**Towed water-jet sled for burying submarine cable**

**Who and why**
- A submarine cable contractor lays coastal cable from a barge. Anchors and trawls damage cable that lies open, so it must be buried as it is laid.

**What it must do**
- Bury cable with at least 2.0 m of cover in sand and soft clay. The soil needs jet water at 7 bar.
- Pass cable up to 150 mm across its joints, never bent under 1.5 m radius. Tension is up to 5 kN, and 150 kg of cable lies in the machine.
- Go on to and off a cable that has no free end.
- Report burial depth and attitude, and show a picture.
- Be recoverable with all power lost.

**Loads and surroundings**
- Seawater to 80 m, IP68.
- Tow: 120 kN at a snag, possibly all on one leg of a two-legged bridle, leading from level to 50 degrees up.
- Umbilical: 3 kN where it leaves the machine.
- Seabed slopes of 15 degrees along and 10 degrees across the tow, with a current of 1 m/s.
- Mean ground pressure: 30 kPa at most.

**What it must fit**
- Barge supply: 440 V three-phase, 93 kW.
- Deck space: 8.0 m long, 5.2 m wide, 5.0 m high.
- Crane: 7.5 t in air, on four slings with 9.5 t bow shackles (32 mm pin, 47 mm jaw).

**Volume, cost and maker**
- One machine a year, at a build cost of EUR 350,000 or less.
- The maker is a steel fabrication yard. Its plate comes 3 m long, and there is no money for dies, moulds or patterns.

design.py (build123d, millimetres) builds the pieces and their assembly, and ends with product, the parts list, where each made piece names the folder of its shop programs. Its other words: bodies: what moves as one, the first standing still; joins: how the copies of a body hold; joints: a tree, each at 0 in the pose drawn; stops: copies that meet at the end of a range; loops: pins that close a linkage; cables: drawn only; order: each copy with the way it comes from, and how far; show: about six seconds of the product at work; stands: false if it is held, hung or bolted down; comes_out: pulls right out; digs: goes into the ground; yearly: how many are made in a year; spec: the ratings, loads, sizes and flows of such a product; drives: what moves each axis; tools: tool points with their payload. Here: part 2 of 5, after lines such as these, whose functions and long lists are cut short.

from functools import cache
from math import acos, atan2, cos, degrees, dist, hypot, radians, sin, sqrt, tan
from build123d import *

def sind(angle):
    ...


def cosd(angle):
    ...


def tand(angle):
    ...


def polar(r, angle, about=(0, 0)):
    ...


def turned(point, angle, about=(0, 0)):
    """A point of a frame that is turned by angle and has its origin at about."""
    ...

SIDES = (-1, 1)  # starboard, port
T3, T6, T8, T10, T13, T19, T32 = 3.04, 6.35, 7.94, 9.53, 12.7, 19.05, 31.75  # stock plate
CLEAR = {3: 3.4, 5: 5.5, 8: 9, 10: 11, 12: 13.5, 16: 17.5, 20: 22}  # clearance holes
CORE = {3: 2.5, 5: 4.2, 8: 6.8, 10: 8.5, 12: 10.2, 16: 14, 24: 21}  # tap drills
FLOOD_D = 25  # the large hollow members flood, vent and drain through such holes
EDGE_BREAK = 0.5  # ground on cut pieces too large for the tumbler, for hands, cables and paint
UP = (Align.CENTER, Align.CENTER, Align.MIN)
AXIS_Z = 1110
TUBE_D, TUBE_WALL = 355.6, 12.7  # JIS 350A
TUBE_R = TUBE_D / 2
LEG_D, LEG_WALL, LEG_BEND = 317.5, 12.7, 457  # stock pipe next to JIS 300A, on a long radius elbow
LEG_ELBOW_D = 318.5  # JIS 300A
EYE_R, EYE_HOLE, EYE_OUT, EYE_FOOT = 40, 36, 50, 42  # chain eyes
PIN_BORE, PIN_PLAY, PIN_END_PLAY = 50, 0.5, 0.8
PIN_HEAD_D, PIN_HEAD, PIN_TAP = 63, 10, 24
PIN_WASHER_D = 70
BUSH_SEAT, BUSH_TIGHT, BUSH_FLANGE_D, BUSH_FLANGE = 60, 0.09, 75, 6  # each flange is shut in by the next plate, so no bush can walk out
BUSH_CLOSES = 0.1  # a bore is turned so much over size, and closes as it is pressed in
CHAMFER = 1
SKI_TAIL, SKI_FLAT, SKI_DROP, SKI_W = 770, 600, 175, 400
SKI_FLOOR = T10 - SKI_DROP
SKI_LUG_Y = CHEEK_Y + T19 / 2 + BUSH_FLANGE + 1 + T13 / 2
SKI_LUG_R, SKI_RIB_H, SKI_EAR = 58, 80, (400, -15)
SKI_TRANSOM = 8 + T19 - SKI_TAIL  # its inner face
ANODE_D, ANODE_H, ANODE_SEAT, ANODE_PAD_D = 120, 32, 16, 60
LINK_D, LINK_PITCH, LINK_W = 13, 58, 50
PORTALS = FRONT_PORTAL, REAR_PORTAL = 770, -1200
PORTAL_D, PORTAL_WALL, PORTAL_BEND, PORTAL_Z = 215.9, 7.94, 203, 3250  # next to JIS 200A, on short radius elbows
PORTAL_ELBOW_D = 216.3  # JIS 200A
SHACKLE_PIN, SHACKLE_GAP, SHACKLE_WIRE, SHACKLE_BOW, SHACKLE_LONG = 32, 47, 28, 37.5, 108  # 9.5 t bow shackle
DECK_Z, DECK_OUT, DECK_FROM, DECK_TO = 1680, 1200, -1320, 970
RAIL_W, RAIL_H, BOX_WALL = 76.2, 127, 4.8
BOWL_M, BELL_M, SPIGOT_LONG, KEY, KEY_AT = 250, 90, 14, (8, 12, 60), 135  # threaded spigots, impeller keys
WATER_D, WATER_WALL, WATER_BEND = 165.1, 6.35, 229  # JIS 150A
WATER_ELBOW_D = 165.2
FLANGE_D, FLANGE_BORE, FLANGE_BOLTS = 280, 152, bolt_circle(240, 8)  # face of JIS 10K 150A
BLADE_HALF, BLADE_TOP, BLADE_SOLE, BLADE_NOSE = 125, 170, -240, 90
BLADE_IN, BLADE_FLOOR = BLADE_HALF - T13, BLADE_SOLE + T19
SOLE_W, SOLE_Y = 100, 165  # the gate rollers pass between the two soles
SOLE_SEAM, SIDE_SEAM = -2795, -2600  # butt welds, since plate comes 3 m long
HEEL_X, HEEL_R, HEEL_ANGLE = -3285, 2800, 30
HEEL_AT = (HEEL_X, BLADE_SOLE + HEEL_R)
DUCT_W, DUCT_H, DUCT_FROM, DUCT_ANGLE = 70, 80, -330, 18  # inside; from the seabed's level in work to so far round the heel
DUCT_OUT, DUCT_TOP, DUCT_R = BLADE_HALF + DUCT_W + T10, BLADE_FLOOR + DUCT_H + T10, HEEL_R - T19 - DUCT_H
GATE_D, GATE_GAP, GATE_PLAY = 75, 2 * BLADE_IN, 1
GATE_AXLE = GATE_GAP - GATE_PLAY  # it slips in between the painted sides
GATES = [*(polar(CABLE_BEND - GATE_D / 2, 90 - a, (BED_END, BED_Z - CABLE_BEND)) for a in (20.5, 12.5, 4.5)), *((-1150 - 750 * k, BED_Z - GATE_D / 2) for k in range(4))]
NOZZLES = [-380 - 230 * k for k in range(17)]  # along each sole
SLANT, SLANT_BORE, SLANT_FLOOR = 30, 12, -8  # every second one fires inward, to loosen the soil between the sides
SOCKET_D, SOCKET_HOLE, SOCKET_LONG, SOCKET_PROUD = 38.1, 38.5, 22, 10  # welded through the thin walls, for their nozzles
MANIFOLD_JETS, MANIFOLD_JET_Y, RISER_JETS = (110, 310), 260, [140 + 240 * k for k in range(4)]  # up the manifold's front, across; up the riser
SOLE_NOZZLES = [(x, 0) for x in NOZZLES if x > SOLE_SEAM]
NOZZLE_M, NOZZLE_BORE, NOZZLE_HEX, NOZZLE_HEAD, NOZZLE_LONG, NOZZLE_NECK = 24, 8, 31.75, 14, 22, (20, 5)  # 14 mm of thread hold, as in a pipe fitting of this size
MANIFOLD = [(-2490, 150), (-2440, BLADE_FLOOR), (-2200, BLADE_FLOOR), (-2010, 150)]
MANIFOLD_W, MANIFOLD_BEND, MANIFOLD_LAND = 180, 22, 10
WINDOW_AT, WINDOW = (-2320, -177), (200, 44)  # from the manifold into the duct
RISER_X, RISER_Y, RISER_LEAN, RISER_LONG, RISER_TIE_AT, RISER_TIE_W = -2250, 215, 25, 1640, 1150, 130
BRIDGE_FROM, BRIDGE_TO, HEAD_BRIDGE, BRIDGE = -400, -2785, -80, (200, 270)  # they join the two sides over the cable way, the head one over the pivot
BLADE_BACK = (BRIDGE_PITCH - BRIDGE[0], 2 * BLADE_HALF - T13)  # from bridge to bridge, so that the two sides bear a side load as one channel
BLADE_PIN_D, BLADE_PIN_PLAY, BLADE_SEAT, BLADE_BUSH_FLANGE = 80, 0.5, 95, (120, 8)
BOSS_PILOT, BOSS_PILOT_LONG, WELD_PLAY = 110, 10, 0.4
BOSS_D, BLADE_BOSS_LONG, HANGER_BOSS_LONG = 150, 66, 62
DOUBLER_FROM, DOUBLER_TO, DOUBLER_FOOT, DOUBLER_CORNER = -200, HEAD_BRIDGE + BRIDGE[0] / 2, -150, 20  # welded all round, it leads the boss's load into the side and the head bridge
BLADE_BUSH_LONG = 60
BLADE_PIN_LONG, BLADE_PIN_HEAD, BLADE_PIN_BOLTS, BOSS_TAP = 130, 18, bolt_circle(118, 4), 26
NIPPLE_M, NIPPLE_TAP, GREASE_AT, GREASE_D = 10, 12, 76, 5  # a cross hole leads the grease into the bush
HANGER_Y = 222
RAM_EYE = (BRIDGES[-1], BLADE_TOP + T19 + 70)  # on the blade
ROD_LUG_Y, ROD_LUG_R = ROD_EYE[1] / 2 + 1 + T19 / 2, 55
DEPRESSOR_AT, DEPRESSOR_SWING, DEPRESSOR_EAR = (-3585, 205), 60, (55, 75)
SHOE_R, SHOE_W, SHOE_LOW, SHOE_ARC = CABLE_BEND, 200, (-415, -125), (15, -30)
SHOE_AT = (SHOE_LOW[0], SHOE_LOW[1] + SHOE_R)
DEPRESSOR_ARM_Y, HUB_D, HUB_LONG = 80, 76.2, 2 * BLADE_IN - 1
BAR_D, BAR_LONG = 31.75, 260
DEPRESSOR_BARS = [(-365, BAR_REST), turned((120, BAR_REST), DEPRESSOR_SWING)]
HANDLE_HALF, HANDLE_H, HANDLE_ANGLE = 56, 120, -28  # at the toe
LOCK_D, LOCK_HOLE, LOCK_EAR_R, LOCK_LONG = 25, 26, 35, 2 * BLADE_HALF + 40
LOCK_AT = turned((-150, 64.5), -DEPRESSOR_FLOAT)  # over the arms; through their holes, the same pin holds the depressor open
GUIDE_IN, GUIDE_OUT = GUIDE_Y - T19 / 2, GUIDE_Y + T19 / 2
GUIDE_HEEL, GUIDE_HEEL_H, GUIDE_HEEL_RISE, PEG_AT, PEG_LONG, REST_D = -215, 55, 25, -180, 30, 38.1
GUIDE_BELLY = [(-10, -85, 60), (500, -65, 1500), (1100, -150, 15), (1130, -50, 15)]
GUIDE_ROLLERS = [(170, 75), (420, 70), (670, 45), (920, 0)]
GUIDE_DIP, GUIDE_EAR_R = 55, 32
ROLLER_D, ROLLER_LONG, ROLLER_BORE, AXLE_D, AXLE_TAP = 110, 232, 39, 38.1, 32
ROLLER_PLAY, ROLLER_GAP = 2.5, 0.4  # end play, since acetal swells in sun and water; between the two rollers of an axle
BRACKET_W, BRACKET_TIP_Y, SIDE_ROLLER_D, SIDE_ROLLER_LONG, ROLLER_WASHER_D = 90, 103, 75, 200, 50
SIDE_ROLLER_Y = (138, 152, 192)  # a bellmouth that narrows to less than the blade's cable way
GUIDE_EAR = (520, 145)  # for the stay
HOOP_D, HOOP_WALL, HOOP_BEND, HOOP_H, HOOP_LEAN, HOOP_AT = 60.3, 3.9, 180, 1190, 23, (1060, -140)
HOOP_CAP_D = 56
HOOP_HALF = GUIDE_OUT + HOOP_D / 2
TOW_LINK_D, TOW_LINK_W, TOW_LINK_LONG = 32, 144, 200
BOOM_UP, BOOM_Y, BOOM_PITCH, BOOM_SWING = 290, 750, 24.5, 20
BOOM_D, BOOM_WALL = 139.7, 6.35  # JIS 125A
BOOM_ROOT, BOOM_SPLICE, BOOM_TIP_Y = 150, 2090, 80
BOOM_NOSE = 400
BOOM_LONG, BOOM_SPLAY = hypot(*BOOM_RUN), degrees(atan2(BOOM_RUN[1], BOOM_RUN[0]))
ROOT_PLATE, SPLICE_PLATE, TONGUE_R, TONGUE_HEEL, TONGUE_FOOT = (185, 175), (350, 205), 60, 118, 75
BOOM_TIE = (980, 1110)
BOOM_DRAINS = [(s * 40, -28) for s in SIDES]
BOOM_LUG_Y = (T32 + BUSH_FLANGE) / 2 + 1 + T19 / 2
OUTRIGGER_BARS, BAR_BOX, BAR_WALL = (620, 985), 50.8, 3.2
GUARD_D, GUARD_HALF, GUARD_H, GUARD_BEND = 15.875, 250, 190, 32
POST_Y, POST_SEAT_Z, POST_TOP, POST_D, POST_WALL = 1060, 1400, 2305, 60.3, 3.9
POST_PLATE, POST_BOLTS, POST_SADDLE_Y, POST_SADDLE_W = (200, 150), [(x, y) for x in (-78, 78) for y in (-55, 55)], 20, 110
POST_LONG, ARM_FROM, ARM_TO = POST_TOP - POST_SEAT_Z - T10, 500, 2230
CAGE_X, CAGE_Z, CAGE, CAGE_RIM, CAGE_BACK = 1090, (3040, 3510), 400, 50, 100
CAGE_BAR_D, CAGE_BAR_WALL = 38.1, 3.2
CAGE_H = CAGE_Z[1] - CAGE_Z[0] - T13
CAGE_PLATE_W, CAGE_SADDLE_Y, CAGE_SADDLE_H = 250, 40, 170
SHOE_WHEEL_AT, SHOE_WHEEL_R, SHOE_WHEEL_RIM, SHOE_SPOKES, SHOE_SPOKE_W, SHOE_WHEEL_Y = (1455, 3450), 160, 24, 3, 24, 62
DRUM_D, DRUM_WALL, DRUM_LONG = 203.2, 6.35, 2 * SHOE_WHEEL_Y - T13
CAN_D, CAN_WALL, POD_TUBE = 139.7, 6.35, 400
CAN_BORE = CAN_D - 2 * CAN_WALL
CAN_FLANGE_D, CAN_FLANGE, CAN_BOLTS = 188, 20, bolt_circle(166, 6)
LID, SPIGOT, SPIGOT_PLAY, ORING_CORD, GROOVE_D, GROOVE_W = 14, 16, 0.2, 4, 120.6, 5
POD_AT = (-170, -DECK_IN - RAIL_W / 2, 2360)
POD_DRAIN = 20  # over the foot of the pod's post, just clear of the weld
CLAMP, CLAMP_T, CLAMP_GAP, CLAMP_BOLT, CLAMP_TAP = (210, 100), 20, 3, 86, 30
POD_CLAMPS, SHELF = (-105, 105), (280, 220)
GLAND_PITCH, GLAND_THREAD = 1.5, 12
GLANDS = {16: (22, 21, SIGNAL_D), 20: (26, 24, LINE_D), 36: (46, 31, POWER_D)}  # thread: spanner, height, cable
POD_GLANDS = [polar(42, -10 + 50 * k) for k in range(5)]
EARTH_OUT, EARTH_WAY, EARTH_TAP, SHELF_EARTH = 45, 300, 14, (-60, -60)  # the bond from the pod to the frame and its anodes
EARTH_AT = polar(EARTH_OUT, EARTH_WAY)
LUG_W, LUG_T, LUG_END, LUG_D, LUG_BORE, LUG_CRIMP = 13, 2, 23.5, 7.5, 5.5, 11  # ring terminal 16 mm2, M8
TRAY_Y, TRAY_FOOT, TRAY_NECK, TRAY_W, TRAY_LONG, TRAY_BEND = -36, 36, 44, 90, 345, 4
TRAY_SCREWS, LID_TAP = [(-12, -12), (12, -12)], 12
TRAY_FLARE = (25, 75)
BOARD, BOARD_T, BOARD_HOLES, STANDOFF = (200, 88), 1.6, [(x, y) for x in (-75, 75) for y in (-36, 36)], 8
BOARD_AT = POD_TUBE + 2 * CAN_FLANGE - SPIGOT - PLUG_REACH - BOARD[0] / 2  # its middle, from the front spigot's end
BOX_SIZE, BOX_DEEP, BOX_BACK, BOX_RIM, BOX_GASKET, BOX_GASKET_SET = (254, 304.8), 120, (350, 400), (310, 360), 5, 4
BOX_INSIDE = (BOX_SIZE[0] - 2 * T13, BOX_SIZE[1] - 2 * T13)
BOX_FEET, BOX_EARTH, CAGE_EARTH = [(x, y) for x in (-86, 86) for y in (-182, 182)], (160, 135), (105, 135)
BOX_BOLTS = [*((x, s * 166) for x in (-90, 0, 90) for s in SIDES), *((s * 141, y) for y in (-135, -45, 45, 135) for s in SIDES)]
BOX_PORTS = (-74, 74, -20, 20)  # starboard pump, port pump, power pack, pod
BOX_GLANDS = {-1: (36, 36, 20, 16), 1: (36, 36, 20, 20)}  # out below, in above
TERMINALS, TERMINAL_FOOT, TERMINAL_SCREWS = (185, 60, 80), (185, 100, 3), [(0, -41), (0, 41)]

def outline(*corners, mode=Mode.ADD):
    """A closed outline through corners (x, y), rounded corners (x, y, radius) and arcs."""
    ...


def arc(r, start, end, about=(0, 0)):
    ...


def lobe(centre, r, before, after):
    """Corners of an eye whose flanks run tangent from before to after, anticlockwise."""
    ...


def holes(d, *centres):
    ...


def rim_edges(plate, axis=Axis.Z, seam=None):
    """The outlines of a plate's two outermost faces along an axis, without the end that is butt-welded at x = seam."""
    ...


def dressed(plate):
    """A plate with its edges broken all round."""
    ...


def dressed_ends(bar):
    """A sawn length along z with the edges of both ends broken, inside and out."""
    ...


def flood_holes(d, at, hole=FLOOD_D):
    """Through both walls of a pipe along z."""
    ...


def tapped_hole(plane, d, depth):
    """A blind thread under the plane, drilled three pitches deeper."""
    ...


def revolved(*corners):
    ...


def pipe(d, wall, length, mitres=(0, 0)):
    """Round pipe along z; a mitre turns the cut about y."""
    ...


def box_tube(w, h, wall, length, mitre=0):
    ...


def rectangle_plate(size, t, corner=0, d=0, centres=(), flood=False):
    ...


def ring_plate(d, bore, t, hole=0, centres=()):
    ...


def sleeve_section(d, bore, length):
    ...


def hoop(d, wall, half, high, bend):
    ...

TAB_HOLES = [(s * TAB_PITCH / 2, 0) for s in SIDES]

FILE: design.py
def make_ski_lug():
    back, top = SKI_TRANSOM, SKI_FLOOR + SKI_RIB_H
    feet = [(SKI_EAR[0] + 70, top), (SKI_EAR[0] - 70, top), (150, top), (-330, top + 25)]
    with BuildPart() as lug:
        with BuildSketch():
            outline((back, SKI_FLOOR), (SKI_FLAT, SKI_FLOOR), (SKI_FLAT, SKI_FLOOR + 20), feet[0], *lobe(SKI_EAR, EYE_R, *feet[:2]), feet[1],
                    feet[2], *lobe((0, 0), SKI_LUG_R, *feet[2:]), feet[3], (back, top))
            holes(PIN_BORE, (0, 0))
            holes(EYE_HOLE, SKI_EAR)
        extrude(amount=T13 / 2, both=True)
        chamfer(rim_edges(lug), EDGE_BREAK)
    return lug.part


# ---------------------------------------------------------------- pins and bushes

def pin_section(length):
    r, h, c = PIN_D / 2, PIN_HEAD_D / 2, CHAMFER
    return (0, length), (r - c, length), (r, length - c), (r, 0), (h - c, 0), (h, -c), (h, c - PIN_HEAD), (h - c, -PIN_HEAD), (0, -PIN_HEAD)


def headed_pin(length):
    with BuildPart() as pin:
        with BuildSketch(Plane.XZ):
            outline(*pin_section(length))
        revolve(axis=Axis.Z)
        add(tapped_hole(Plane.XY.offset(length), 16, PIN_TAP), mode=Mode.SUBTRACT)
    return pin.part


PIN_D = PIN_BORE - PIN_PLAY
SKI_GRIP, ROD_GRIP, BOOM_GRIP = 2 * SKI_LUG_Y + T13, 2 * ROD_LUG_Y + T19, 2 * BOOM_LUG_Y + T19
DEPRESSOR_GRIP, GUIDE_GRIP = 2 * BLADE_HALF, GUIDE_OUT - HANGER_Y + T19 / 2
SKI_PIN, ROD_PIN, BOOM_PIN, DEPRESSOR_PIN, GUIDE_PIN = (round(grip + PIN_END_PLAY, 1) for grip in (SKI_GRIP, ROD_GRIP, BOOM_GRIP, DEPRESSOR_GRIP, GUIDE_GRIP))


def make_ski_pin():
    return headed_pin(SKI_PIN)


def make_rod_pin():
    return headed_pin(ROD_PIN)


def make_boom_pin():
    return headed_pin(BOOM_PIN)


def make_depressor_pin():
    return headed_pin(DEPRESSOR_PIN)


def make_guide_pin():
    return headed_pin(GUIDE_PIN)


def make_pin_washer():
    return ring_plate(PIN_WASHER_D, CLEAR[16], T10)


def bush_section(bore, seat, length, flange_d, flange):
    b, r, f, c = (bore + BUSH_CLOSES) / 2, (seat + BUSH_TIGHT) / 2, flange_d / 2, CHAMFER
    return (b + c, length), (r - c / 2, length), (r, length - 1.5 * c), (r, 0), (f, 0), (f, -flange), (b + c, -flange), (b, c - flange), (b, length - c)


BUSH = (PIN_BORE, BUSH_SEAT, T19, BUSH_FLANGE_D, BUSH_FLANGE)
BOOM_BUSH = (PIN_BORE, BUSH_SEAT, T32, BUSH_FLANGE_D, BUSH_FLANGE)
BLADE_BUSH = (BLADE_PIN_D, BLADE_SEAT, BLADE_BUSH_LONG, *BLADE_BUSH_FLANGE)


def flanged_bush(sizes):
    with BuildPart() as bush:
        with BuildSketch(Plane.XZ):
            outline(*bush_section(*sizes))
        revolve(axis=Axis.Z)
    return bush.part


def make_ski_bush():
    return flanged_bush(BUSH)


def make_pivot_bush():
    return flanged_bush(BUSH)


def make_boom_bush():
    return flanged_bush(BOOM_BUSH)


def make_blade_bush():
    return flanged_bush(BLADE_BUSH)


def blade_pin_section():
    r, h, c = (BLADE_PIN_D - BLADE_PIN_PLAY) / 2, BOSS_D / 2, CHAMFER
    return (0, BLADE_PIN_LONG), (r - c, BLADE_PIN_LONG), (r, BLADE_PIN_LONG - 3 * c), (r, 0), (h - c, 0), (h, -c), (h, c - BLADE_PIN_HEAD), (h - c, -BLADE_PIN_HEAD), (0, -BLADE_PIN_HEAD)


def make_blade_pin():  # its flange is the keeper
    with BuildPart() as pin:
        with BuildSketch(Plane.XZ):
            outline(*blade_pin_section())
        revolve(axis=Axis.Z)
        with Locations(*((*at, 0) for at in BLADE_PIN_BOLTS)):
            Hole(CLEAR[12] / 2)
        add(tapped_hole(Plane((0, 0, -BLADE_PIN_HEAD), z_dir=(0, 0, -1)), NIPPLE_M, NIPPLE_TAP), mode=Mode.SUBTRACT)
        r, floor = CORE[NIPPLE_M] / 2, GREASE_AT + GREASE_D  # grease way
        add(revolved((0, -BLADE_PIN_HEAD), (r, -BLADE_PIN_HEAD), (r, floor), (0, floor + r / tand(70))), mode=Mode.SUBTRACT)
        with Locations(Plane.YZ.shift_origin((0, 0, GREASE_AT))):
            Cylinder(GREASE_D / 2, BLADE_PIN_D, align=UP, mode=Mode.SUBTRACT)
    return pin.part


# ---------------------------------------------------------------- jet blade

def on_sole(along, up=0):
    """A place under the sole, measured along it from the pivot, and the sole's slope there."""
    angle = degrees(max(HEEL_X - along, 0) / (HEEL_R - T19 / 2))
    return (polar(HEEL_R - up, -90 - angle, HEEL_AT) if angle else (along, BLADE_SOLE + up)), angle


def make_blade_side():
    with BuildPart() as plate:
        with BuildSketch():
            outline((SIDE_SEAM, BLADE_FLOOR), (BLADE_NOSE, BLADE_FLOOR), (BLADE_NOSE, BLADE_TOP, 60), (SIDE_SEAM, BLADE_TOP))
            holes(BOSS_PILOT + WELD_PLAY, (0, 0))
            holes(CLEAR[16], *(at for at in GATES if at[0] > SIDE_SEAM))
        extrude(amount=T13 / 2, both=True)
        chamfer(rim_edges(plate, seam=SIDE_SEAM), EDGE_BREAK)
    return plate.part


def make_tail_side():
    heel = arc(HEEL_R - T19, -90 - HEEL_ANGLE, -90, HEEL_AT)
    lock = (DEPRESSOR_AT[0] + LOCK_AT[0], DEPRESSOR_AT[1] + LOCK_AT[1])
    front, saddle, back = (DEPRESSOR_AT[0] + DEPRESSOR_EAR[1], BLADE_TOP), polar(95, 115, DEPRESSOR_AT), (lock[0] - DEPRESSOR_EAR[1], BLADE_TOP)
    with BuildPart() as plate:
        with BuildSketch():
            outline(*heel, (SIDE_SEAM, BLADE_FLOOR), (SIDE_SEAM, BLADE_TOP), front, *lobe(DEPRESSOR_AT, DEPRESSOR_EAR[0], front, saddle), saddle, *lobe(lock, LOCK_EAR_R, saddle, back), back,
                    (heel[0][0], BLADE_TOP))
            holes(PIN_BORE, DEPRESSOR_AT)
            holes(LOCK_HOLE, lock)
            holes(CLEAR[16], *(at for at in GATES if at[0] < SIDE_SEAM))
        extrude(amount=T13 / 2, both=True)
        chamfer(rim_edges(plate, seam=SIDE_SEAM), EDGE_BREAK)
    return plate.part


def make_blade_sole():
    with BuildPart() as sole:
        with BuildSketch():
            outline((SOLE_SEAM, -SOLE_W / 2), (DUCT_FROM + 2 * T10, -SOLE_W / 2, 8), (DUCT_FROM + 2 * T10, SOLE_W / 2, 8), (SOLE_SEAM, SOLE_W / 2))
            holes(NOZZLE_M, *SOLE_NOZZLES)
        extrude(amount=T19 / 2, both=True)
        chamfer(rim_edges(sole, seam=SOLE_SEAM), EDGE_BREAK)
    return sole.part


def nozzle_seat(along, across=0):
    (x, z), angle = on_sole(along)
    return Plane((x, across, z), x_dir=(cosd(angle), 0, -sind(angle)), z_dir=(sind(angle), 0, cosd(angle)))


TAIL_SEATS = [nozzle_seat(x) for x in NOZZLES if x < SOLE_SEAM]


def make_tail_sole():
    outer, inner = (arc(r, -90, -90 - HEEL_ANGLE, HEEL_AT) for r in (HEEL_R, HEEL_R - T19))
    with BuildPart() as sole:
        with BuildSketch(Plane.XZ):
            outline((SOLE_SEAM, BLADE_SOLE), *outer, *inner[::-1], (SOLE_SEAM, BLADE_FLOOR))
        extrude(amount=SOLE_W / 2, both=True)
        tip = sole.edges().filter_by(Axis.Y).sort_by(Axis.X)[:2]
        chamfer(rim_edges(sole, Axis.Y, SOLE_SEAM) + tip, EDGE_BREAK)
        with Locations(*TAIL_SEATS):
            Cylinder(NOZZLE_M / 2, 3 * T19, mode=Mode.SUBTRACT)
    return sole.part


def make_duct_wall():
    with BuildPart() as wall:
        with BuildSketch():
            outline((HEEL_X, BLADE_FLOOR), (DUCT_FROM, BLADE_FLOOR), (DUCT_FROM, BLADE_FLOOR + DUCT_H), (HEEL_X, BLADE_FLOOR + DUCT_H))
            with Locations(WINDOW_AT):
                SlotOverall(*WINDOW, mode=Mode.SUBTRACT)
        extrude(amount=T10 / 2, both=True)
        chamfer(rim_edges(wall).filter_by(Axis.X), EDGE_BREAK)
    return wall.part


def heel_band(outer, inner):
    return outline(*arc(outer, -90, -90 - DUCT_ANGLE, HEEL_AT), *arc(inner, -90 - DUCT_ANGLE, -90, HEEL_AT))


def make_tail_wall():
    with BuildPart() as wall:
        with BuildSketch():
            heel_band(DUCT_R + DUCT_H, DUCT_R)
        extrude(amount=T10 / 2, both=True)
    return wall.part


def make_duct_roof():
    with BuildPart() as roof:
        add(rectangle_plate((DUCT_FROM - HEEL_X, DUCT_W + T10), T10))
        chamfer(rim_edges(roof).filter_by(Axis.X), EDGE_BREAK)
    return roof.part


def make_tail_roof():
    with BuildPart() as roof:
        with BuildSketch(Plane.XZ):
            heel_band(DUCT_R, DUCT_R - T10)
        extrude(amount=(DUCT_W + T10) / 2, both=True)
        chamfer(roof.edges().filter_by(GeomType.CIRCLE), EDGE_BREAK)
    return roof.part


def make_duct_end():
    return rectangle_plate((DUCT_W + T10, DUCT_H + T10), T10)


def make_gate_axle():
    return axle(GATE_AXLE)


def make_gate_roller():
    return roller(GATE_D, GATE_GAP - ROLLER_PLAY)


MANIFOLD_BACK, MANIFOLD_FRONT = (degrees(atan2(abs(top[0] - low[0]), top[1] - low[1])) for top, low in (MANIFOLD[:2], MANIFOLD[:1:-1]))  # from upright


def manifold_section(inset, short=T10):
    """The manifold's back, bottom and front, inset from their outside; they end where their inner edges meet the lid."""
    (a, b, c, d), back, front = MANIFOLD, MANIFOLD_BACK, MANIFOLD_FRONT
    bend = MANIFOLD_BEND + T10 - inset
    return [turned((inset, -short * tand(back)), back, a), (b[0] + inset * tand(45 - back / 2), b[1] + inset, bend),
            (c[0] - inset * tand(45 - front / 2), c[1] + inset, bend), turned((-inset, -short * tand(front)), -front, d)]


# The wrap is notched over the duct, so far up the outside of its back and its front
MANIFOLD_NOTCH = [(DUCT_TOP - BLADE_FLOOR) / cosd(lean) for lean in (MANIFOLD_BACK, MANIFOLD_FRONT)]
MANIFOLD_JET = MANIFOLD_JET_Y - BLADE_HALF - MANIFOLD_W / 2
MANIFOLD_SEATS = [Plane(((MANIFOLD[1][0] + MANIFOLD[2][0]) / 2, BLADE_FLOOR, MANIFOLD_JET), z_dir=(0, 1, 0)),
                  *(Plane((*polar(up, 90 - MANIFOLD_FRONT, MANIFOLD[2]), MANIFOLD_JET), z_dir=(*polar(1, 180 - MANIFOLD_FRONT), 0)) for up in MANIFOLD_JETS)]


def manifold_wrap(s):
    """For side s of the blade, which is its own side -s."""
    back, front = (turned((0, up), lean, foot) for up, lean, foot in zip(MANIFOLD_NOTCH, (MANIFOLD_BACK, -MANIFOLD_FRONT), MANIFOLD[1:3]))
    with BuildPart() as wrap:
        with BuildSketch():
            outline(*manifold_section(0), *manifold_section(T10)[::-1])
        extrude(amount=MANIFOLD_W / 2, both=True)
        chamfer(wrap.faces().sort_by(Axis((0, 0, 0), (0, 0, s)))[0].edges(), EDGE_BREAK)  # the outboard flank
        with BuildSketch(Plane.XY.offset(s * MANIFOLD_W / 2)):
            outline(*(polar(r, MANIFOLD_BACK, back) for r in (2 * T10, -2 * T10)), (back[0], BLADE_SOLE), (front[0], BLADE_SOLE), *(polar(r, -MANIFOLD_FRONT, front) for r in (2 * T10, -2 * T10)))
        extrude(amount=-s * (DUCT_W + T10), mode=Mode.SUBTRACT)
        with Locations(*(Pos(0, 0, -(1 + s) * MANIFOLD_JET) * Location(seat) for seat in MANIFOLD_SEATS)):
            Cylinder(SOCKET_HOLE / 2, 3 * T10, mode=Mode.SUBTRACT)
    return wrap.part


def make_manifold_wrap():
    return manifold_wrap(-1)


def make_port_manifold_wrap():
    return manifold_wrap(1)


def make_manifold_cheek():
    with BuildPart() as cheek:
        with BuildSketch():
            outline(*manifold_section(0, 0))
        extrude(amount=T19 / 2, both=True)
        chamfer(rim_edges(cheek), EDGE_BREAK)
    return cheek.part


def make_manifold_lid():
    half, inner = (MANIFOLD[3][0] - MANIFOLD[0][0]) / 2 + MANIFOLD_LAND, BLADE_HALF - RISER_Y
    outer = inner + MANIFOLD_W + T19 + MANIFOLD_LAND
    with BuildPart() as lid:
        with BuildSketch():
            outline((-half, inner), (half, inner), (half, outer, 10), (-half, outer, 10))
            holes(FLANGE_BORE, (0, 0))
        extrude(amount=T19 / 2, both=True)
        chamfer(rim_edges(lid), EDGE_BREAK)
    return lid.part


RISER_SEATS = [Plane((WATER_D / 2, 0, z), z_dir=(-1, 0, 0)) for z in RISER_JETS]


def make_riser():
    with BuildPart() as riser:
        add(pipe(WATER_D, WATER_WALL, RISER_LONG, (RISER_LEAN, 0)))
        with Locations(*RISER_SEATS):
            Cylinder(SOCKET_HOLE / 2, 2 * SOCKET_LONG, mode=Mode.SUBTRACT)
    return riser.part


def make_nozzle_socket():
    return pipe(SOCKET_D, (SOCKET_D - NOZZLE_M) / 2, SOCKET_LONG)


def make_riser_tie():
    with BuildPart() as tie:
        with BuildSketch():
            Rectangle(RISER_TIE_W, 2 * RISER_Y)
            holes(WATER_D, (0, -RISER_Y), (0, RISER_Y))
        extrude(amount=T13 / 2, both=True)
        chamfer(rim_edges(tie).filter_by(Axis.Y), EDGE_BREAK)
    return tie.part


def make_bridge():
    return rectangle_plate(BRIDGE, T19, 10)


def make_sensor_bridge():
    return rectangle_plate(BRIDGE, T19, 10, CLEAR[8], TAB_HOLES)


def make_blade_back():
    with BuildPart() as back:
        add(rectangle_plate(BLADE_BACK, T6))
        chamfer(rim_edges(back).filter_by(Axis.X), EDGE_BREAK)
    return back.part


def make_boss_doubler():
    with BuildPart() as doubler:
        with BuildSketch():
            outline((DOUBLER_FROM, DOUBLER_FOOT, DOUBLER_CORNER), (DOUBLER_TO, DOUBLER_FOOT, DOUBLER_CORNER), (DOUBLER_TO, BLADE_TOP), (DOUBLER_FROM, BLADE_TOP, DOUBLER_CORNER))
            holes(BOSS_D + WELD_PLAY, (0, 0))
        extrude(amount=T19 / 2, both=True)
        chamfer(rim_edges(doubler), EDGE_BREAK)
    return doubler.part


def make_rod_lug():
    foot, low = BRIDGE[0] / 2 - 15, BLADE_TOP + T19 - RAM_EYE[1]
    with BuildPart() as lug:
        with BuildSketch():
            outline((foot, low), *lobe((0, 0), ROD_LUG_R, (foot, low), (-foot, low)), (-foot, low))
            holes(PIN_BORE, (0, 0))
        extrude(amount=T19 / 2, both=True)
    return lug.part


def blade_boss_section():
    b, p, c = BLADE_SEAT / 2, BOSS_PILOT / 2, CHAMFER
    return (b + c, -BOSS_PILOT_LONG), (p - c, -BOSS_PILOT_LONG), (p, c - BOSS_PILOT_LONG), (p, 0), *sleeve_section(BOSS_D, BLADE_SEAT, BLADE_BOSS_LONG)[1:7], (b, c - BOSS_PILOT_LONG)


def make_blade_boss():
    with BuildPart() as boss:
        with BuildSketch(Plane.XZ):
            outline(*blade_boss_section())
        revolve(axis=Axis.Z)
    return boss.part


def nozzle_section():
    r, neck, bore = NOZZLE_M / 2, NOZZLE_NECK[0] / 2, NOZZLE_BORE / 2
    return ((bore + 2, NOZZLE_LONG), (r - 2, NOZZLE_LONG), (r, NOZZLE_LONG - 2), (r, NOZZLE_NECK[1]), (neck, NOZZLE_NECK[1]), (neck, 0),
            (NOZZLE_HEX, 0), (NOZZLE_HEX, -NOZZLE_HEAD), (bore, -NOZZLE_HEAD), (bore, NOZZLE_LONG - 2 / tand(70)))


def make_nozzle():
    with BuildPart() as nozzle:
        with BuildSketch(Plane.XZ):
            outline(*nozzle_section())
        revolve(axis=Axis.Z)
        with BuildSketch():
            RegularPolygon(NOZZLE_HEX / 2, 6, major_radius=False)
        extrude(amount=NOZZLE_LONG, both=True, mode=Mode.INTERSECT)
    return nozzle.part


SLANT_TIP = -NOZZLE_HEAD - NOZZLE_HEX / 2 * tand(SLANT)
SLANT_MOUTH = Plane((NOZZLE_HEX / 4, 0, (SLANT_TIP - NOZZLE_HEAD) / 2), z_dir=(-sind(SLANT), 0, cosd(SLANT)))
SLANT_DEEP = NOZZLE_HEX / 4 / sind(SLANT)


def make_slant_nozzle():  # set in its thread glue with the jet, its own +x, toward the cable way
    bore = SLANT_BORE / 2
    with BuildPart() as nozzle:
        with BuildSketch(Plane.XZ):
            outline((bore, NOZZLE_LONG), *nozzle_section()[1:7], (NOZZLE_HEX, SLANT_TIP + NOZZLE_HEX * tand(SLANT)), (0, SLANT_TIP), (0, SLANT_FLOOR - bore / tand(70)), (bore, SLANT_FLOOR))
        revolve(axis=Axis.Z)
        with BuildSketch():
            RegularPolygon(NOZZLE_HEX / 2, 6, major_radius=False)
        extrude(amount=-2 * SLANT_TIP, both=True, mode=Mode.INTERSECT)
        with Locations(SLANT_MOUTH):
            Cylinder(NOZZLE_BORE / 2, 2 * SLANT_DEEP, mode=Mode.SUBTRACT)
    return nozzle.part


def make_depressor_shoe():
    start, end = (a - 90 for a in SHOE_ARC)
    with BuildPart() as shoe:
        with BuildSketch(Plane.XZ):
            outline(*arc(SHOE_R, start, end, SHOE_AT), *arc(SHOE_R - T6, end, start, SHOE_AT))
        extrude(amount=SHOE_W / 2, both=True)
        chamfer(shoe.faces().filter_by(GeomType.CYLINDER).edges(), EDGE_BREAK)
    return shoe.part


def make_depressor_arm():
    belly = arc(SHOE_R - T6, SHOE_ARC[1] - 89, SHOE_ARC[0] - 90, SHOE_AT)
    crown, tip = (-20, 62), polar(25, 60, belly[0])
    with BuildPart() as arm:
        with BuildSketch():
            outline(*belly, (30, -60), *lobe(DEPRESSOR_BARS[1], 34, (30, -60), crown), crown, (SHOE_LOW[0], 30, 400), tip)
            holes(HUB_D + 0.4, (0, 0))
            holes(BAR_D + 0.4, *DEPRESSOR_BARS)
            holes(LOCK_HOLE, turned(LOCK_AT, DEPRESSOR_SWING))
        extrude(amount=T6 / 2, both=True)
        chamfer(rim_edges(arm), EDGE_BREAK)
    return arm.part


def make_depressor_hub():
    return pipe(HUB_D, (HUB_D - PIN_BORE) / 2, HUB_LONG)


def make_depressor_bar():
    return pipe(BAR_D, 0, BAR_LONG)


def make_depressor_handle():
    return hoop(GUARD_D, 0, HANDLE_HALF, HANDLE_H, GUARD_BEND)


# ---------------------------------------------------------------- cable guide

def make_guide_side():
    top = []
    for x, z in reversed(GUIDE_ROLLERS):
        feet = [(x + 60, z - GUIDE_DIP + 15), (x - 60, z - GUIDE_DIP + 15)]
        if x < GUIDE_EAR[0] < x + 250:
            feet[0] = (x + 45, z - 10)
            rise = (GUIDE_EAR[0] + 55, top[-1][1])
            top += [rise, *lobe(GUIDE_EAR, EYE_R, rise, feet[0])]
        top += [feet[0], *lobe((x, z), GUIDE_EAR_R, *feet), feet[1]]
    heel = [(*turned((x, s * GUIDE_HEEL_H), -GUIDE_HEEL_RISE), r) for x, s, r in ((-40, 1, 100), (GUIDE_HEEL, 1, 12), (GUIDE_HEEL, -1, 12), (-110, -1, 50))]
    with BuildPart() as plate:
        with BuildSketch():
            outline(*GUIDE_BELLY, *top, *heel)
            holes(PIN_BORE, (0, 0))
            holes(EYE_HOLE, GUIDE_EAR)
            holes(CLEAR[16], *GUIDE_ROLLERS)
        extrude(amount=T19 / 2, both=True)
        stay_eye = plate.edges().filter_by(GeomType.CIRCLE).sort_by_distance(GUIDE_EAR)[:2]
        chamfer(rim_edges(plate) + stay_eye, EDGE_BREAK)
    return plate.part


def make_roller_bracket():  # the slot sets its roller in or out
    half, (near, _, far) = BRACKET_W / 2, SIDE_ROLLER_Y
    with BuildPart() as bracket:
        with BuildSketch():
            outline((BRACKET_TIP_Y, -half, 30), (GUIDE_IN, -half), (GUIDE_IN, half), (BRACKET_TIP_Y, half, 30))
            with Locations(((near + far) / 2, 0)):
                SlotCenterToCenter(far - near, CLEAR[16], mode=Mode.SUBTRACT)
        extrude(amount=T19 / 2, both=True)
    return bracket.part


def make_guide_hoop():
    return hoop(HOOP_D, HOOP_WALL, HOOP_HALF, HOOP_H, HOOP_BEND)


def make_hoop_cap():
    return ring_plate(HOOP_CAP_D, 0, T8)


def roller_section(d, length):
    r, b, c = d / 2, ROLLER_BORE / 2, 3 * CHAMFER
    return (b, length), (r - c, length), (r, length - c), (r, c), (r - c, 0), (b, 0)


def roller(d, length):
    with BuildPart() as part:
        with BuildSketch(Plane.XZ):
            outline(*roller_section(d, length))
        revolve(axis=Axis.Z)
    return part.part


def make_bed_roller():  # two on each axle
    return roller(ROLLER_D, ROLLER_LONG)


def make_side_roller():
    return roller(SIDE_ROLLER_D, SIDE_ROLLER_LONG)


AXLE_LONG, ROLLER_POST = 2 * GUIDE_IN, SIDE_ROLLER_LONG + ROLLER_PLAY


def axle(length):
    with BuildPart() as part:
        with BuildSketch():
            Circle(AXLE_D / 2)
        extrude(amount=length)
        add([tapped_hole(Plane((0, 0, z), z_dir=(0, 0, s)), 16, AXLE_TAP) for s, z in zip(SIDES, (0, length))], mode=Mode.SUBTRACT)
    return part.part


def make_roller_axle():
    return axle(AXLE_LONG)


def make_roller_post():
    return axle(ROLLER_POST)


def make_roller_washer():
    return ring_plate(ROLLER_WASHER_D, CLEAR[16], T10)


# ---------------------------------------------------------------- boom

def boom_y(u):
    return BOOM_Y - (u - BOOM_ROOT - T19) * tand(BOOM_SPLAY)


def make_boom_tube():
    return pipe(BOOM_D, BOOM_WALL, BOOM_LONG, (BOOM_SPLAY, BOOM_SPLAY))


def make_boom_nose():
    return pipe(BOOM_D, BOOM_WALL, BOOM_NOSE)


def make_boom_tongue():  # its heel stops the boom on the cross tube
    touch = polar(TUBE_R, TONGUE_HEEL, (0, -BOOM_UP))
    heel = [turned(polar(s * 22, TONGUE_HEEL - 90, touch), -BOOM_PITCH - BOOM_SWING) for s in SIDES]
    with BuildPart() as tongue:
        with BuildSketch():
            outline(*heel, (-10, -TONGUE_FOOT), (BOOM_ROOT, -TONGUE_FOOT), (BOOM_ROOT, TONGUE_FOOT), *lobe((0, 0), TONGUE_R, (BOOM_ROOT, TONGUE_FOOT), heel[0]))
            holes(BUSH_SEAT, (0, 0))
        extrude(amount=T32 / 2, both=True)
        chamfer(rim_edges(tongue), EDGE_BREAK)
    return tongue.part


def make_root_plate():
    return rectangle_plate(ROOT_PLATE, T19, 30, FLOOD_D, BOOM_DRAINS)


def make_splice_plate():
    return dressed(rectangle_plate(SPLICE_PLATE, T19, 40, FLOOD_D, [(s * BOOM_TIP_Y, 0) for s in SIDES]))


def make_boom_tie():
    ends = [(u, boom_y(u) - BOOM_D / 2 / cosd(BOOM_SPLAY)) for u in BOOM_TIE]
    with BuildPart() as tie:
        with BuildSketch():
            outline(*ends, *((u, -v) for u, v in reversed(ends)))
        extrude(amount=T13 / 2, both=True)
        chamfer(rim_edges(tie).filter_by(Axis.Y), EDGE_BREAK)
    return tie.part


# ---------------------------------------------------------------- posts, cage, cans

def make_post_saddle():
    with BuildPart() as plate:
        with BuildSketch():
            top = POST_SEAT_Z - T19 - AXIS_Z
            outline((POST_SADDLE_W / 2, top), (-POST_SADDLE_W / 2, top), (-POST_SADDLE_W, TUBE_R - 60), (POST_SADDLE_W, TUBE_R - 60))
            holes(TUBE_D, (0, 0))
        extrude(amount=T13 / 2, both=True)
    return plate.part


def make_post_seat():
    return rectangle_plate(POST_PLATE, T19, 15, 12, POST_BOLTS, flood=True)


def make_post_foot():
    return rectangle_plate(POST_PLATE, T10, 15, CLEAR[12], POST_BOLTS, flood=True)


def make_post():
    return pipe(POST_D, POST_WALL, POST_LONG)


def make_post_arm():
    return dressed_ends(box_tube(BAR_BOX, BAR_BOX, BAR_WALL, ARM_TO - ARM_FROM))


def make_cage_ring():
    with BuildPart() as ring:
        with BuildSketch():
            RectangleRounded(CAGE, CAGE, 20)
            back, inside = CAGE_BACK - CAGE / 2, CAGE / 2 - CAGE_RIM
            outline((back, -inside, 15), (inside, -inside, 15), (inside, inside, 15), (back, inside, 15), mode=Mode.SUBTRACT)
        extrude(amount=T13 / 2, both=True)
        chamfer(ring.faces().filter_by(Axis.Z).edges(), EDGE_BREAK)
    return ring.part


def make_cage_bar():
    return pipe(CAGE_BAR_D, CAGE_BAR_WALL, CAGE_H)


CAGE_PLATE_X = CAGE_X - CAGE / 2 + CAGE_BACK  # its face
CAGE_MID = sum(CAGE_Z) / 2
SHELF_HOLES = [(x, s * CLAMP_BOLT) for x in POD_CLAMPS for s in SIDES]


def make_cage_plate():
    with BuildPart() as plate:
        with BuildSketch():
            Rectangle(CAGE_PLATE_W, CAGE_H)
            holes(CLEAR[10], *BOX_FEET)
            holes(8, CAGE_EARTH)
        extrude(amount=T13 / 2, both=True)
        chamfer(rim_edges(plate), EDGE_BREAK)
    return plate.part


def make_cage_saddle():
    reach, half = CAGE_PLATE_X - T13 - FRONT_PORTAL, CAGE_SADDLE_H / 2
    with BuildPart() as plate:
        with BuildSketch():
            outline((40, -half - 25), (reach, -half - 60), (reach, half + 60), (40, half + 25))
            holes(PORTAL_D, (0, 0))
        extrude(amount=T13 / 2, both=True)
    return plate.part


def make_shoe_wheel():
    root, level = CAGE_X + CAGE / 2 - SHOE_WHEEL_AT[0], CAGE_Z[1] - SHOE_WHEEL_AT[1]
    with BuildPart() as wheel:
        with BuildSketch():
            Circle(SHOE_WHEEL_R)
            holes(2 * (SHOE_WHEEL_R - SHOE_WHEEL_RIM), (0, 0))
            with PolarLocations(0, SHOE_SPOKES, 60):
                Rectangle(SHOE_WHEEL_R - 10, SHOE_SPOKE_W, align=(Align.MIN, Align.CENTER))
            outline((root - CAGE_RIM + 5, level - 40, 8), (root + 18, level - 40), (root + 60, level + 40), (root - CAGE_RIM + 5, level + 40, 8))
            with Locations((root, level)):  # the slot that goes over the cage's top ring
                Rectangle(2 * CAGE_RIM, T13 + 0.2, align=(Align.MAX, Align.CENTER), mode=Mode.SUBTRACT)
        extrude(amount=T13 / 2, both=True)
        chamfer(wheel.faces().filter_by(Axis.Z).edges(), EDGE_BREAK)
    return wheel.part


def make_shoe_drum():
    return pipe(DRUM_D, DRUM_WALL, DRUM_LONG)


POD_POST = POD_AT[2] - CLAMP[1] - T13 - DECK_Z


def make_pod_post():
    with BuildPart() as post:
        add(box_tube(RAIL_W, RAIL_W, BOX_WALL, POD_POST))
        flood_holes(RAIL_W, POD_DRAIN)
    return post.part


def make_pod_shelf():
    with BuildPart() as shelf:
        add(rectangle_plate(SHELF, T13, 15, CLEAR[10], SHELF_HOLES, flood=True))
        with Locations((*SHELF_EARTH, 0)):
            Hole(8 / 2)
    return shelf.part


def clamp_half():  # acetal, so that a can doesn't chafe on the frame
    with BuildPart() as block:
        with BuildSketch():
            half = CLAMP[0] / 2
            outline((-half, CLAMP_GAP), (half, CLAMP_GAP), (half, CLAMP[1], 6), (-half, CLAMP[1], 6))
            holes(CAN_D, (0, 0))
        extrude(amount=CLAMP_T / 2, both=True)
    return block.part


CLAMP_THREADS = [((s * CLAMP_BOLT, y, 0), (0, out, 0)) for s in SIDES for y, out in ((CLAMP_GAP, -1), (CLAMP[1], 1))]


def make_can_saddle():
    with BuildPart() as saddle:
        add(clamp_half())
        add([tapped_hole(Plane(at, z_dir=out), 10, CLAMP_TAP) for at, out in CLAMP_THREADS], mode=Mode.SUBTRACT)
    return saddle.part


def make_can_cap():
    with BuildPart() as cap:
        add(clamp_half())
        with BuildSketch(Plane.XZ):
            with Locations(*((s * CLAMP_BOLT, 0) for s in SIDES)):
                Circle(CLEAR[10] / 2)
        extrude(amount=-CLAMP[1], mode=Mode.SUBTRACT)
    return cap.part


def make_pod_tube():
    return pipe(CAN_D, CAN_WALL, POD_TUBE)


def box_port(end, k):
    """On the outside of the box's bottom (-1) or top (1)."""
    return Plane((BOX_PORTS[k], end * BOX_SIZE[1] / 2, BOX_DEEP / 2), x_dir=(0, 0, 1), z_dir=(0, end, 0))


def make_box_tube():
    with BuildPart() as tube:
        add(box_tube(*BOX_SIZE, T13, BOX_DEEP))
        for end, threads in BOX_GLANDS.items():
            for k, thread in enumerate(threads):
                with Locations(box_port(end, k)):
                    Cylinder(thread / 2, 3 * T13, mode=Mode.SUBTRACT)
    return tube.part

def make_box_back():
    with BuildPart() as back:
        with BuildSketch():
            RectangleRounded(*BOX_BACK, 30)
            holes(10, *BOX_FEET)
            holes(8, BOX_EARTH)
        extrude(amount=T19 / 2, both=True)
        add([tapped_hole(Plane((*at, T19 / 2)), 5, LID_TAP) for at in TERMINAL_SCREWS], mode=Mode.SUBTRACT)
        chamfer(rim_edges(back), EDGE_BREAK)
    return back.part


def box_rim(t, hole):
    with BuildPart() as rim:
        add(rectangle_plate(BOX_RIM, t, 25, hole, BOX_BOLTS))
        with BuildSketch():
            RectangleRounded(*BOX_INSIDE, T13)
        extrude(amount=t, both=True, mode=Mode.SUBTRACT)
    return rim.part


def make_box_flange():
    return box_rim(T19, 8)


def make_box_gasket():
    return box_rim(BOX_GASKET, CLEAR[8])


def make_box_lid():
    return dressed(rectangle_plate(BOX_RIM, T13, 25, CLEAR[8], BOX_BOLTS))


def can_flange_section():
    r, b, c = CAN_FLANGE_D / 2, CAN_BORE / 2, CHAMFER
    return (b + c, CAN_FLANGE), (r - c, CAN_FLANGE), (r, CAN_FLANGE - c), (r, c), (r - c, 0), (b, 0), (b, CAN_FLANGE - 2 * c)


def make_can_flange():
    with BuildPart() as flange:
        with BuildSketch(Plane.XZ):
            outline(*can_flange_section())
        revolve(axis=Axis.Z)
        with Locations(*((*at, CAN_FLANGE) for at in CAN_BOLTS)):
            Hole(8 / 2)
    return flange.part


GROOVE_AT = -(SPIGOT + GROOVE_W) / 2


def lid_section():
    r, s, g, c = CAN_FLANGE_D / 2, (CAN_BORE - SPIGOT_PLAY) / 2, GROOVE_D / 2, CHAMFER
    return ((0, -SPIGOT), (s - c, -SPIGOT), (s, c - SPIGOT), (s, GROOVE_AT), (g, GROOVE_AT), (g, GROOVE_AT + GROOVE_W), (s, GROOVE_AT + GROOVE_W), (s, 0),
            (r - c, 0), (r, c), (r, LID - c), (r - c, LID), (0, LID))


def make_pod_lid():
    with BuildPart() as lid:
        with BuildSketch(Plane.XZ):
            outline(*lid_section())
        revolve(axis=Axis.Z)
        with Locations(*((*at, LID) for at in CAN_BOLTS)):
            Hole(CLEAR[8] / 2)
        with Locations(*((*at, LID) for at in POD_GLANDS)):
            Hole(16 / 2)
        add([tapped_hole(Plane((*at, -SPIGOT), z_dir=(0, 0, -1)), 5, LID_TAP) for at in TRAY_SCREWS], mode=Mode.SUBTRACT)
        add(tapped_hole(Plane((*EARTH_AT, LID)), 8, EARTH_TAP), mode=Mode.SUBTRACT)
    return lid.part


TRAY_EDGE = [(TRAY_FLARE[0], TRAY_NECK / 2), (TRAY_FLARE[1], TRAY_W / 2), (TRAY_LONG, TRAY_W / 2, 5)]
TRAY_CORNERS = [*TRAY_EDGE, *((c[0], -c[1], *c[2:]) for c in reversed(TRAY_EDGE))]


def make_board_tray():
    """Lies along +x from the lid's spigot, its underside on z = 0."""
    with BuildPart() as tray:
        with BuildSketch(Plane.XZ):
            outline((0, 0, TRAY_BEND + T3), (TRAY_FLARE[0], 0), (TRAY_FLARE[0], T3), (T3, T3, TRAY_BEND), (T3, TRAY_FOOT), (0, TRAY_FOOT))
        extrude(amount=TRAY_NECK / 2, both=True)
        with BuildSketch():
            outline(*TRAY_CORNERS)
            holes(3, *((BOARD_AT + x, y) for x, y in BOARD_HOLES))
        extrude(amount=T3)
        with BuildSketch(Plane.YZ):
            with Locations(*((x, y - TRAY_Y) for x, y in TRAY_SCREWS)):
                Circle(CLEAR[5] / 2)
        extrude(amount=T3, mode=Mode.SUBTRACT)
    return tray.part


def make_control_board():
    with BuildPart() as board:
        with BuildSketch():
            Rectangle(*BOARD)
            holes(3.2, *BOARD_HOLES)
        extrude(amount=BOARD_T)
    return board.part


# ---------------------------------------------------------------- bought: fasteners and fittings

HEXAGON = {8: (13, 5.3), 10: (16, 6.4), 12: (18, 7.5), 16: (24, 10), 20: (30, 12.5)}  # ISO 4017: across flats, head
NUT_H = {16: 14.8, 20: 18}  # ISO 4032
LOCK_NUT_H = {16: 19.6, 20: 24}  # with the nylon insert
WEDGE_WASHERS = {8: (13.5, 8.7, 2), 16: (25.4, 17, 3)}  # outside, bore, the pair's thickness


def hexagon(flats, high):
    with BuildPart() as part:
        with BuildSketch():
            RegularPolygon(flats / 2, 6, major_radius=False)
        extrude(amount=high)
    return part.part


@cache
def make_bolt(d, length):
    with BuildPart() as bolt:
        add(hexagon(*HEXAGON[d]))
        with BuildSketch():
            Circle(d / 2)
        extrude(amount=-length)
    return bolt.part


@cache
def make_nut(d):
    with BuildPart() as nut:
        add(hexagon(HEXAGON[d][0], NUT_H[d]))
        Hole(d / 2)
    return nut.part


def make_lock_nut(d):
    flats, high = HEXAGON[d][0], NUT_H[d]
    with BuildPart() as nut:
        add(make_nut(d))
        add(revolved((d / 2, high), (0.47 * flats, high), (0.47 * flats, LOCK_NUT_H[d], 0.07 * flats), (d / 2, LOCK_NUT_H[d])))
    return nut.part


def make_washer(d, bore, t):
    return pipe(d, (d - bore) / 2, t)


def make_earth_lug():
    with BuildPart() as lug:
        with BuildSketch():
            Circle(LUG_W / 2)
            Rectangle(LUG_END - LUG_CRIMP - 1, LUG_W, align=(Align.MIN, Align.CENTER))
            holes(8.4, (0, 0))
        extrude(amount=LUG_T)
        start = LUG_END - LUG_CRIMP
        add(Plane((0, 0, LUG_D / 2 + 0.1), z_dir=(1, 0, 0)) * revolved((0, start - 3), (LUG_D / 2, start - 3), (LUG_D / 2, LUG_END), (LUG_BORE / 2, LUG_END), (LUG_BORE / 2, start), (0, start)))
    return lug.part


def make_lock_pin():
    r, nose = LOCK_D / 2, 2 * BLADE_HALF + 2
    with BuildPart() as pin:
        add(revolved((0, -12), (r + 6, -12, 3), (r + 6, 0), (r, 0), (r, LOCK_LONG - 8), (r - 4, LOCK_LONG), (0, LOCK_LONG)))
        with Locations(*((s * 3.5, 0, nose) for s in SIDES)):
            Box(1, LOCK_D, LOCK_LONG, align=UP, mode=Mode.SUBTRACT)
        with Locations(Plane.XZ * Pos(0, -32)):  # pull ring
            Torus(25, 3)
    return pin.part


def make_cap_screw(d, length, head_d):
    with BuildPart() as screw:
        add(revolved((0, -length), (d / 2, -length), (d / 2, 0), (head_d / 2, 0), (head_d / 2, d), (0, d)))
        with BuildSketch(Plane.XY.offset(d)):
            RegularPolygon(0.41 * d, 6, major_radius=False)
        extrude(amount=-d / 2, mode=Mode.SUBTRACT)
    return screw.part


HEXAGON_STANDOFF_MALE_M = 3  # both threads, major diameter
HEXAGON_STANDOFF_MALE_PITCH = 0.5  # thread pitch
HEXAGON_STANDOFF_MALE_L = 8  # length of the hexagon, the height that it gives
HEXAGON_STANDOFF_MALE_STUD = 6  # stud length
HEXAGON_STANDOFF_MALE_AF = 5.5  # width across flats
HEXAGON_STANDOFF_MALE_DEPTH = 6  # female thread depth


def make_hexagon_standoff_male_standoff():
    up, down = (Align.CENTER, Align.CENTER, Align.MIN), (Align.CENTER, Align.CENTER, Align.MAX)
    with BuildPart() as standoff:
        Cylinder(0.59 * HEXAGON_STANDOFF_MALE_AF, HEXAGON_STANDOFF_MALE_L, align=up)
        chamfer(standoff.edges().filter_by(GeomType.CIRCLE), 0.08 * HEXAGON_STANDOFF_MALE_AF)  # turned ends, which cut the hexagon's corners
        with BuildSketch():
            RegularPolygon(HEXAGON_STANDOFF_MALE_AF / 2, 6, major_radius=False, rotation=30)
        extrude(amount=HEXAGON_STANDOFF_MALE_L, mode=Mode.INTERSECT)
        with Locations((0, 0, HEXAGON_STANDOFF_MALE_L)):
            Cylinder(HEXAGON_STANDOFF_MALE_M / 2, HEXAGON_STANDOFF_MALE_DEPTH, align=down, mode=Mode.SUBTRACT)  # female thread, at its major diameter
        Cylinder(HEXAGON_STANDOFF_MALE_M / 2 - 0.65 * HEXAGON_STANDOFF_MALE_PITCH, 1.5 * HEXAGON_STANDOFF_MALE_PITCH, align=down)  # undercut
        with Locations((0, 0, -1.5 * HEXAGON_STANDOFF_MALE_PITCH)):
            Cylinder(HEXAGON_STANDOFF_MALE_M / 2, HEXAGON_STANDOFF_MALE_STUD - 1.5 * HEXAGON_STANDOFF_MALE_PITCH, align=down)  # stud
        chamfer(standoff.edges().group_by(Axis.Z)[0], 0.6 * HEXAGON_STANDOFF_MALE_PITCH)
    return standoff.part


def make_grease_nipple():
    with BuildPart() as nipple:
        add(hexagon(11, 3))
        add(revolved((0, -5.5), (5, -5.5), (5, 1), (2.5, 3), (2.2, 6), (3.25, 8), (2, 10.5), (0, 10.5)))
    return nipple.part


def make_gland(thread):
    flats, high, bore = GLANDS[thread]
    with BuildPart() as gland:
        add(hexagon(flats, 0.64 * high))
        add(revolved((0, -GLAND_THREAD), (thread / 2, -GLAND_THREAD), (thread / 2, 1), (0.48 * flats, 1), (0.48 * flats, high, 0.12 * flats), (0, high)))
        Hole(bore / 2 + 0.1)
    return gland.part


def make_o_ring():
    with BuildPart() as ring:
        Torus((120 + ORING_CORD) / 2, ORING_CORD / 2)
    return ring.part


def make_anode():
    r, bore = ANODE_D / 2, CLEAR[12] / 2
    return revolved((bore, 0), (r, 0), (r - 6, ANODE_H, 8), (20, ANODE_H), (18, ANODE_SEAT), (bore, ANODE_SEAT))


def elbow(d, wall, bend):
    """Butt-weld elbow: enters along +z, leaves along +x."""
    with BuildPart() as part:
        with BuildSketch():
            Circle(d / 2)
            holes(d - 2 * wall, (0, 0))
        revolve(axis=Axis((bend, 0, 0), (0, 1, 0)), revolution_arc=90)
    return part.part


def make_leg_elbow():
    return elbow(LEG_ELBOW_D, LEG_WALL, LEG_BEND)


def make_portal_elbow():
    return elbow(PORTAL_ELBOW_D, PORTAL_WALL, PORTAL_BEND)


def make_water_elbow():
    return elbow(WATER_ELBOW_D, WATER_WALL, WATER_BEND)


def oval(wire, width, long):
    """A closed link along z about its middle; width and long are outside and inside."""
    r = (width - wire) / 2
    with BuildPart() as link:
        with BuildSketch(Plane.XZ, mode=Mode.PRIVATE) as slot:
            SlotOverall(long + wire, 2 * r, rotation=90)
        with BuildSketch():
            with Locations((r, 0)):
                Circle(wire / 2)
        sweep(path=slot.sketch.wire())
    return link.part.solid()


def make_chain(links):
    """Along +z from the inside of its first link, which lies in the xz plane."""
    link = oval(LINK_D, LINK_W, LINK_PITCH + 0.04)
    return Part([Location((0, 0, (k + 0.5) * LINK_PITCH), (0, 0, 90 * (k % 2))) * link for k in range(links)])


def make_tow_link():
    return oval(TOW_LINK_D, TOW_LINK_W, TOW_LINK_LONG)


SHACKLE_HALF = SHACKLE_GAP / 2 + SHACKLE_WIRE


def make_shackle():
    side, r = (SHACKLE_GAP + SHACKLE_WIRE) / 2, SHACKLE_BOW + SHACKLE_WIRE / 2
    centre = SHACKLE_LONG + SHACKLE_PIN / 2 - SHACKLE_BOW
    with BuildPart() as shackle:
        with Locations(Plane.YZ * Pos(0, centre)):
            Torus(r, SHACKLE_WIRE / 2 - 1)
        Box(200, SHACKLE_GAP, 2 * centre, mode=Mode.SUBTRACT)
        with BuildSketch(*(Plane.XZ.offset(s * side) for s in SIDES)):
            outline((15, 52), (-15, 52), *lobe((0, 0), 33, (-15, 52), (15, 52)))
        extrude(amount=SHACKLE_WIRE / 2, both=True)
        with BuildSketch(Plane.XZ):
            Circle(SHACKLE_PIN / 2)
        extrude(amount=SHACKLE_HALF, both=True, mode=Mode.SUBTRACT)
    return shackle.part


def make_shackle_pin():
    r = SHACKLE_PIN / 2
    return revolved((0, -2 * SHACKLE_HALF), (r, -2 * SHACKLE_HALF), (r, -SHACKLE_WIRE - SHACKLE_GAP), (r - 0.2, -SHACKLE_WIRE - SHACKLE_GAP), (r - 0.2, 0), (r + 7, 0), (r + 7, 16, 5), (0, 16))


# ---------------------------------------------------------------- bought: pump sets, along z from the discharge face

def spokes(count, corners, thick):
    with BuildPart() as part:
        with BuildSketch(*(Plane.XZ.rotated((0, 0, 360 * k / count)) for k in range(count))):
            outline(*corners)
        extrude(amount=thick / 2, both=True)
    return part.part


def recess(face, bore):
    """The threaded seat for the next casing's spigot."""
    return (BOWL_M / 2, face), (BOWL_M / 2, face - SPIGOT_LONG), (bore, face - SPIGOT_LONG)


def spigot(bore, d):
    return (bore, -SPIGOT_LONG), (d / 2, -SPIGOT_LONG), (d / 2, 0)
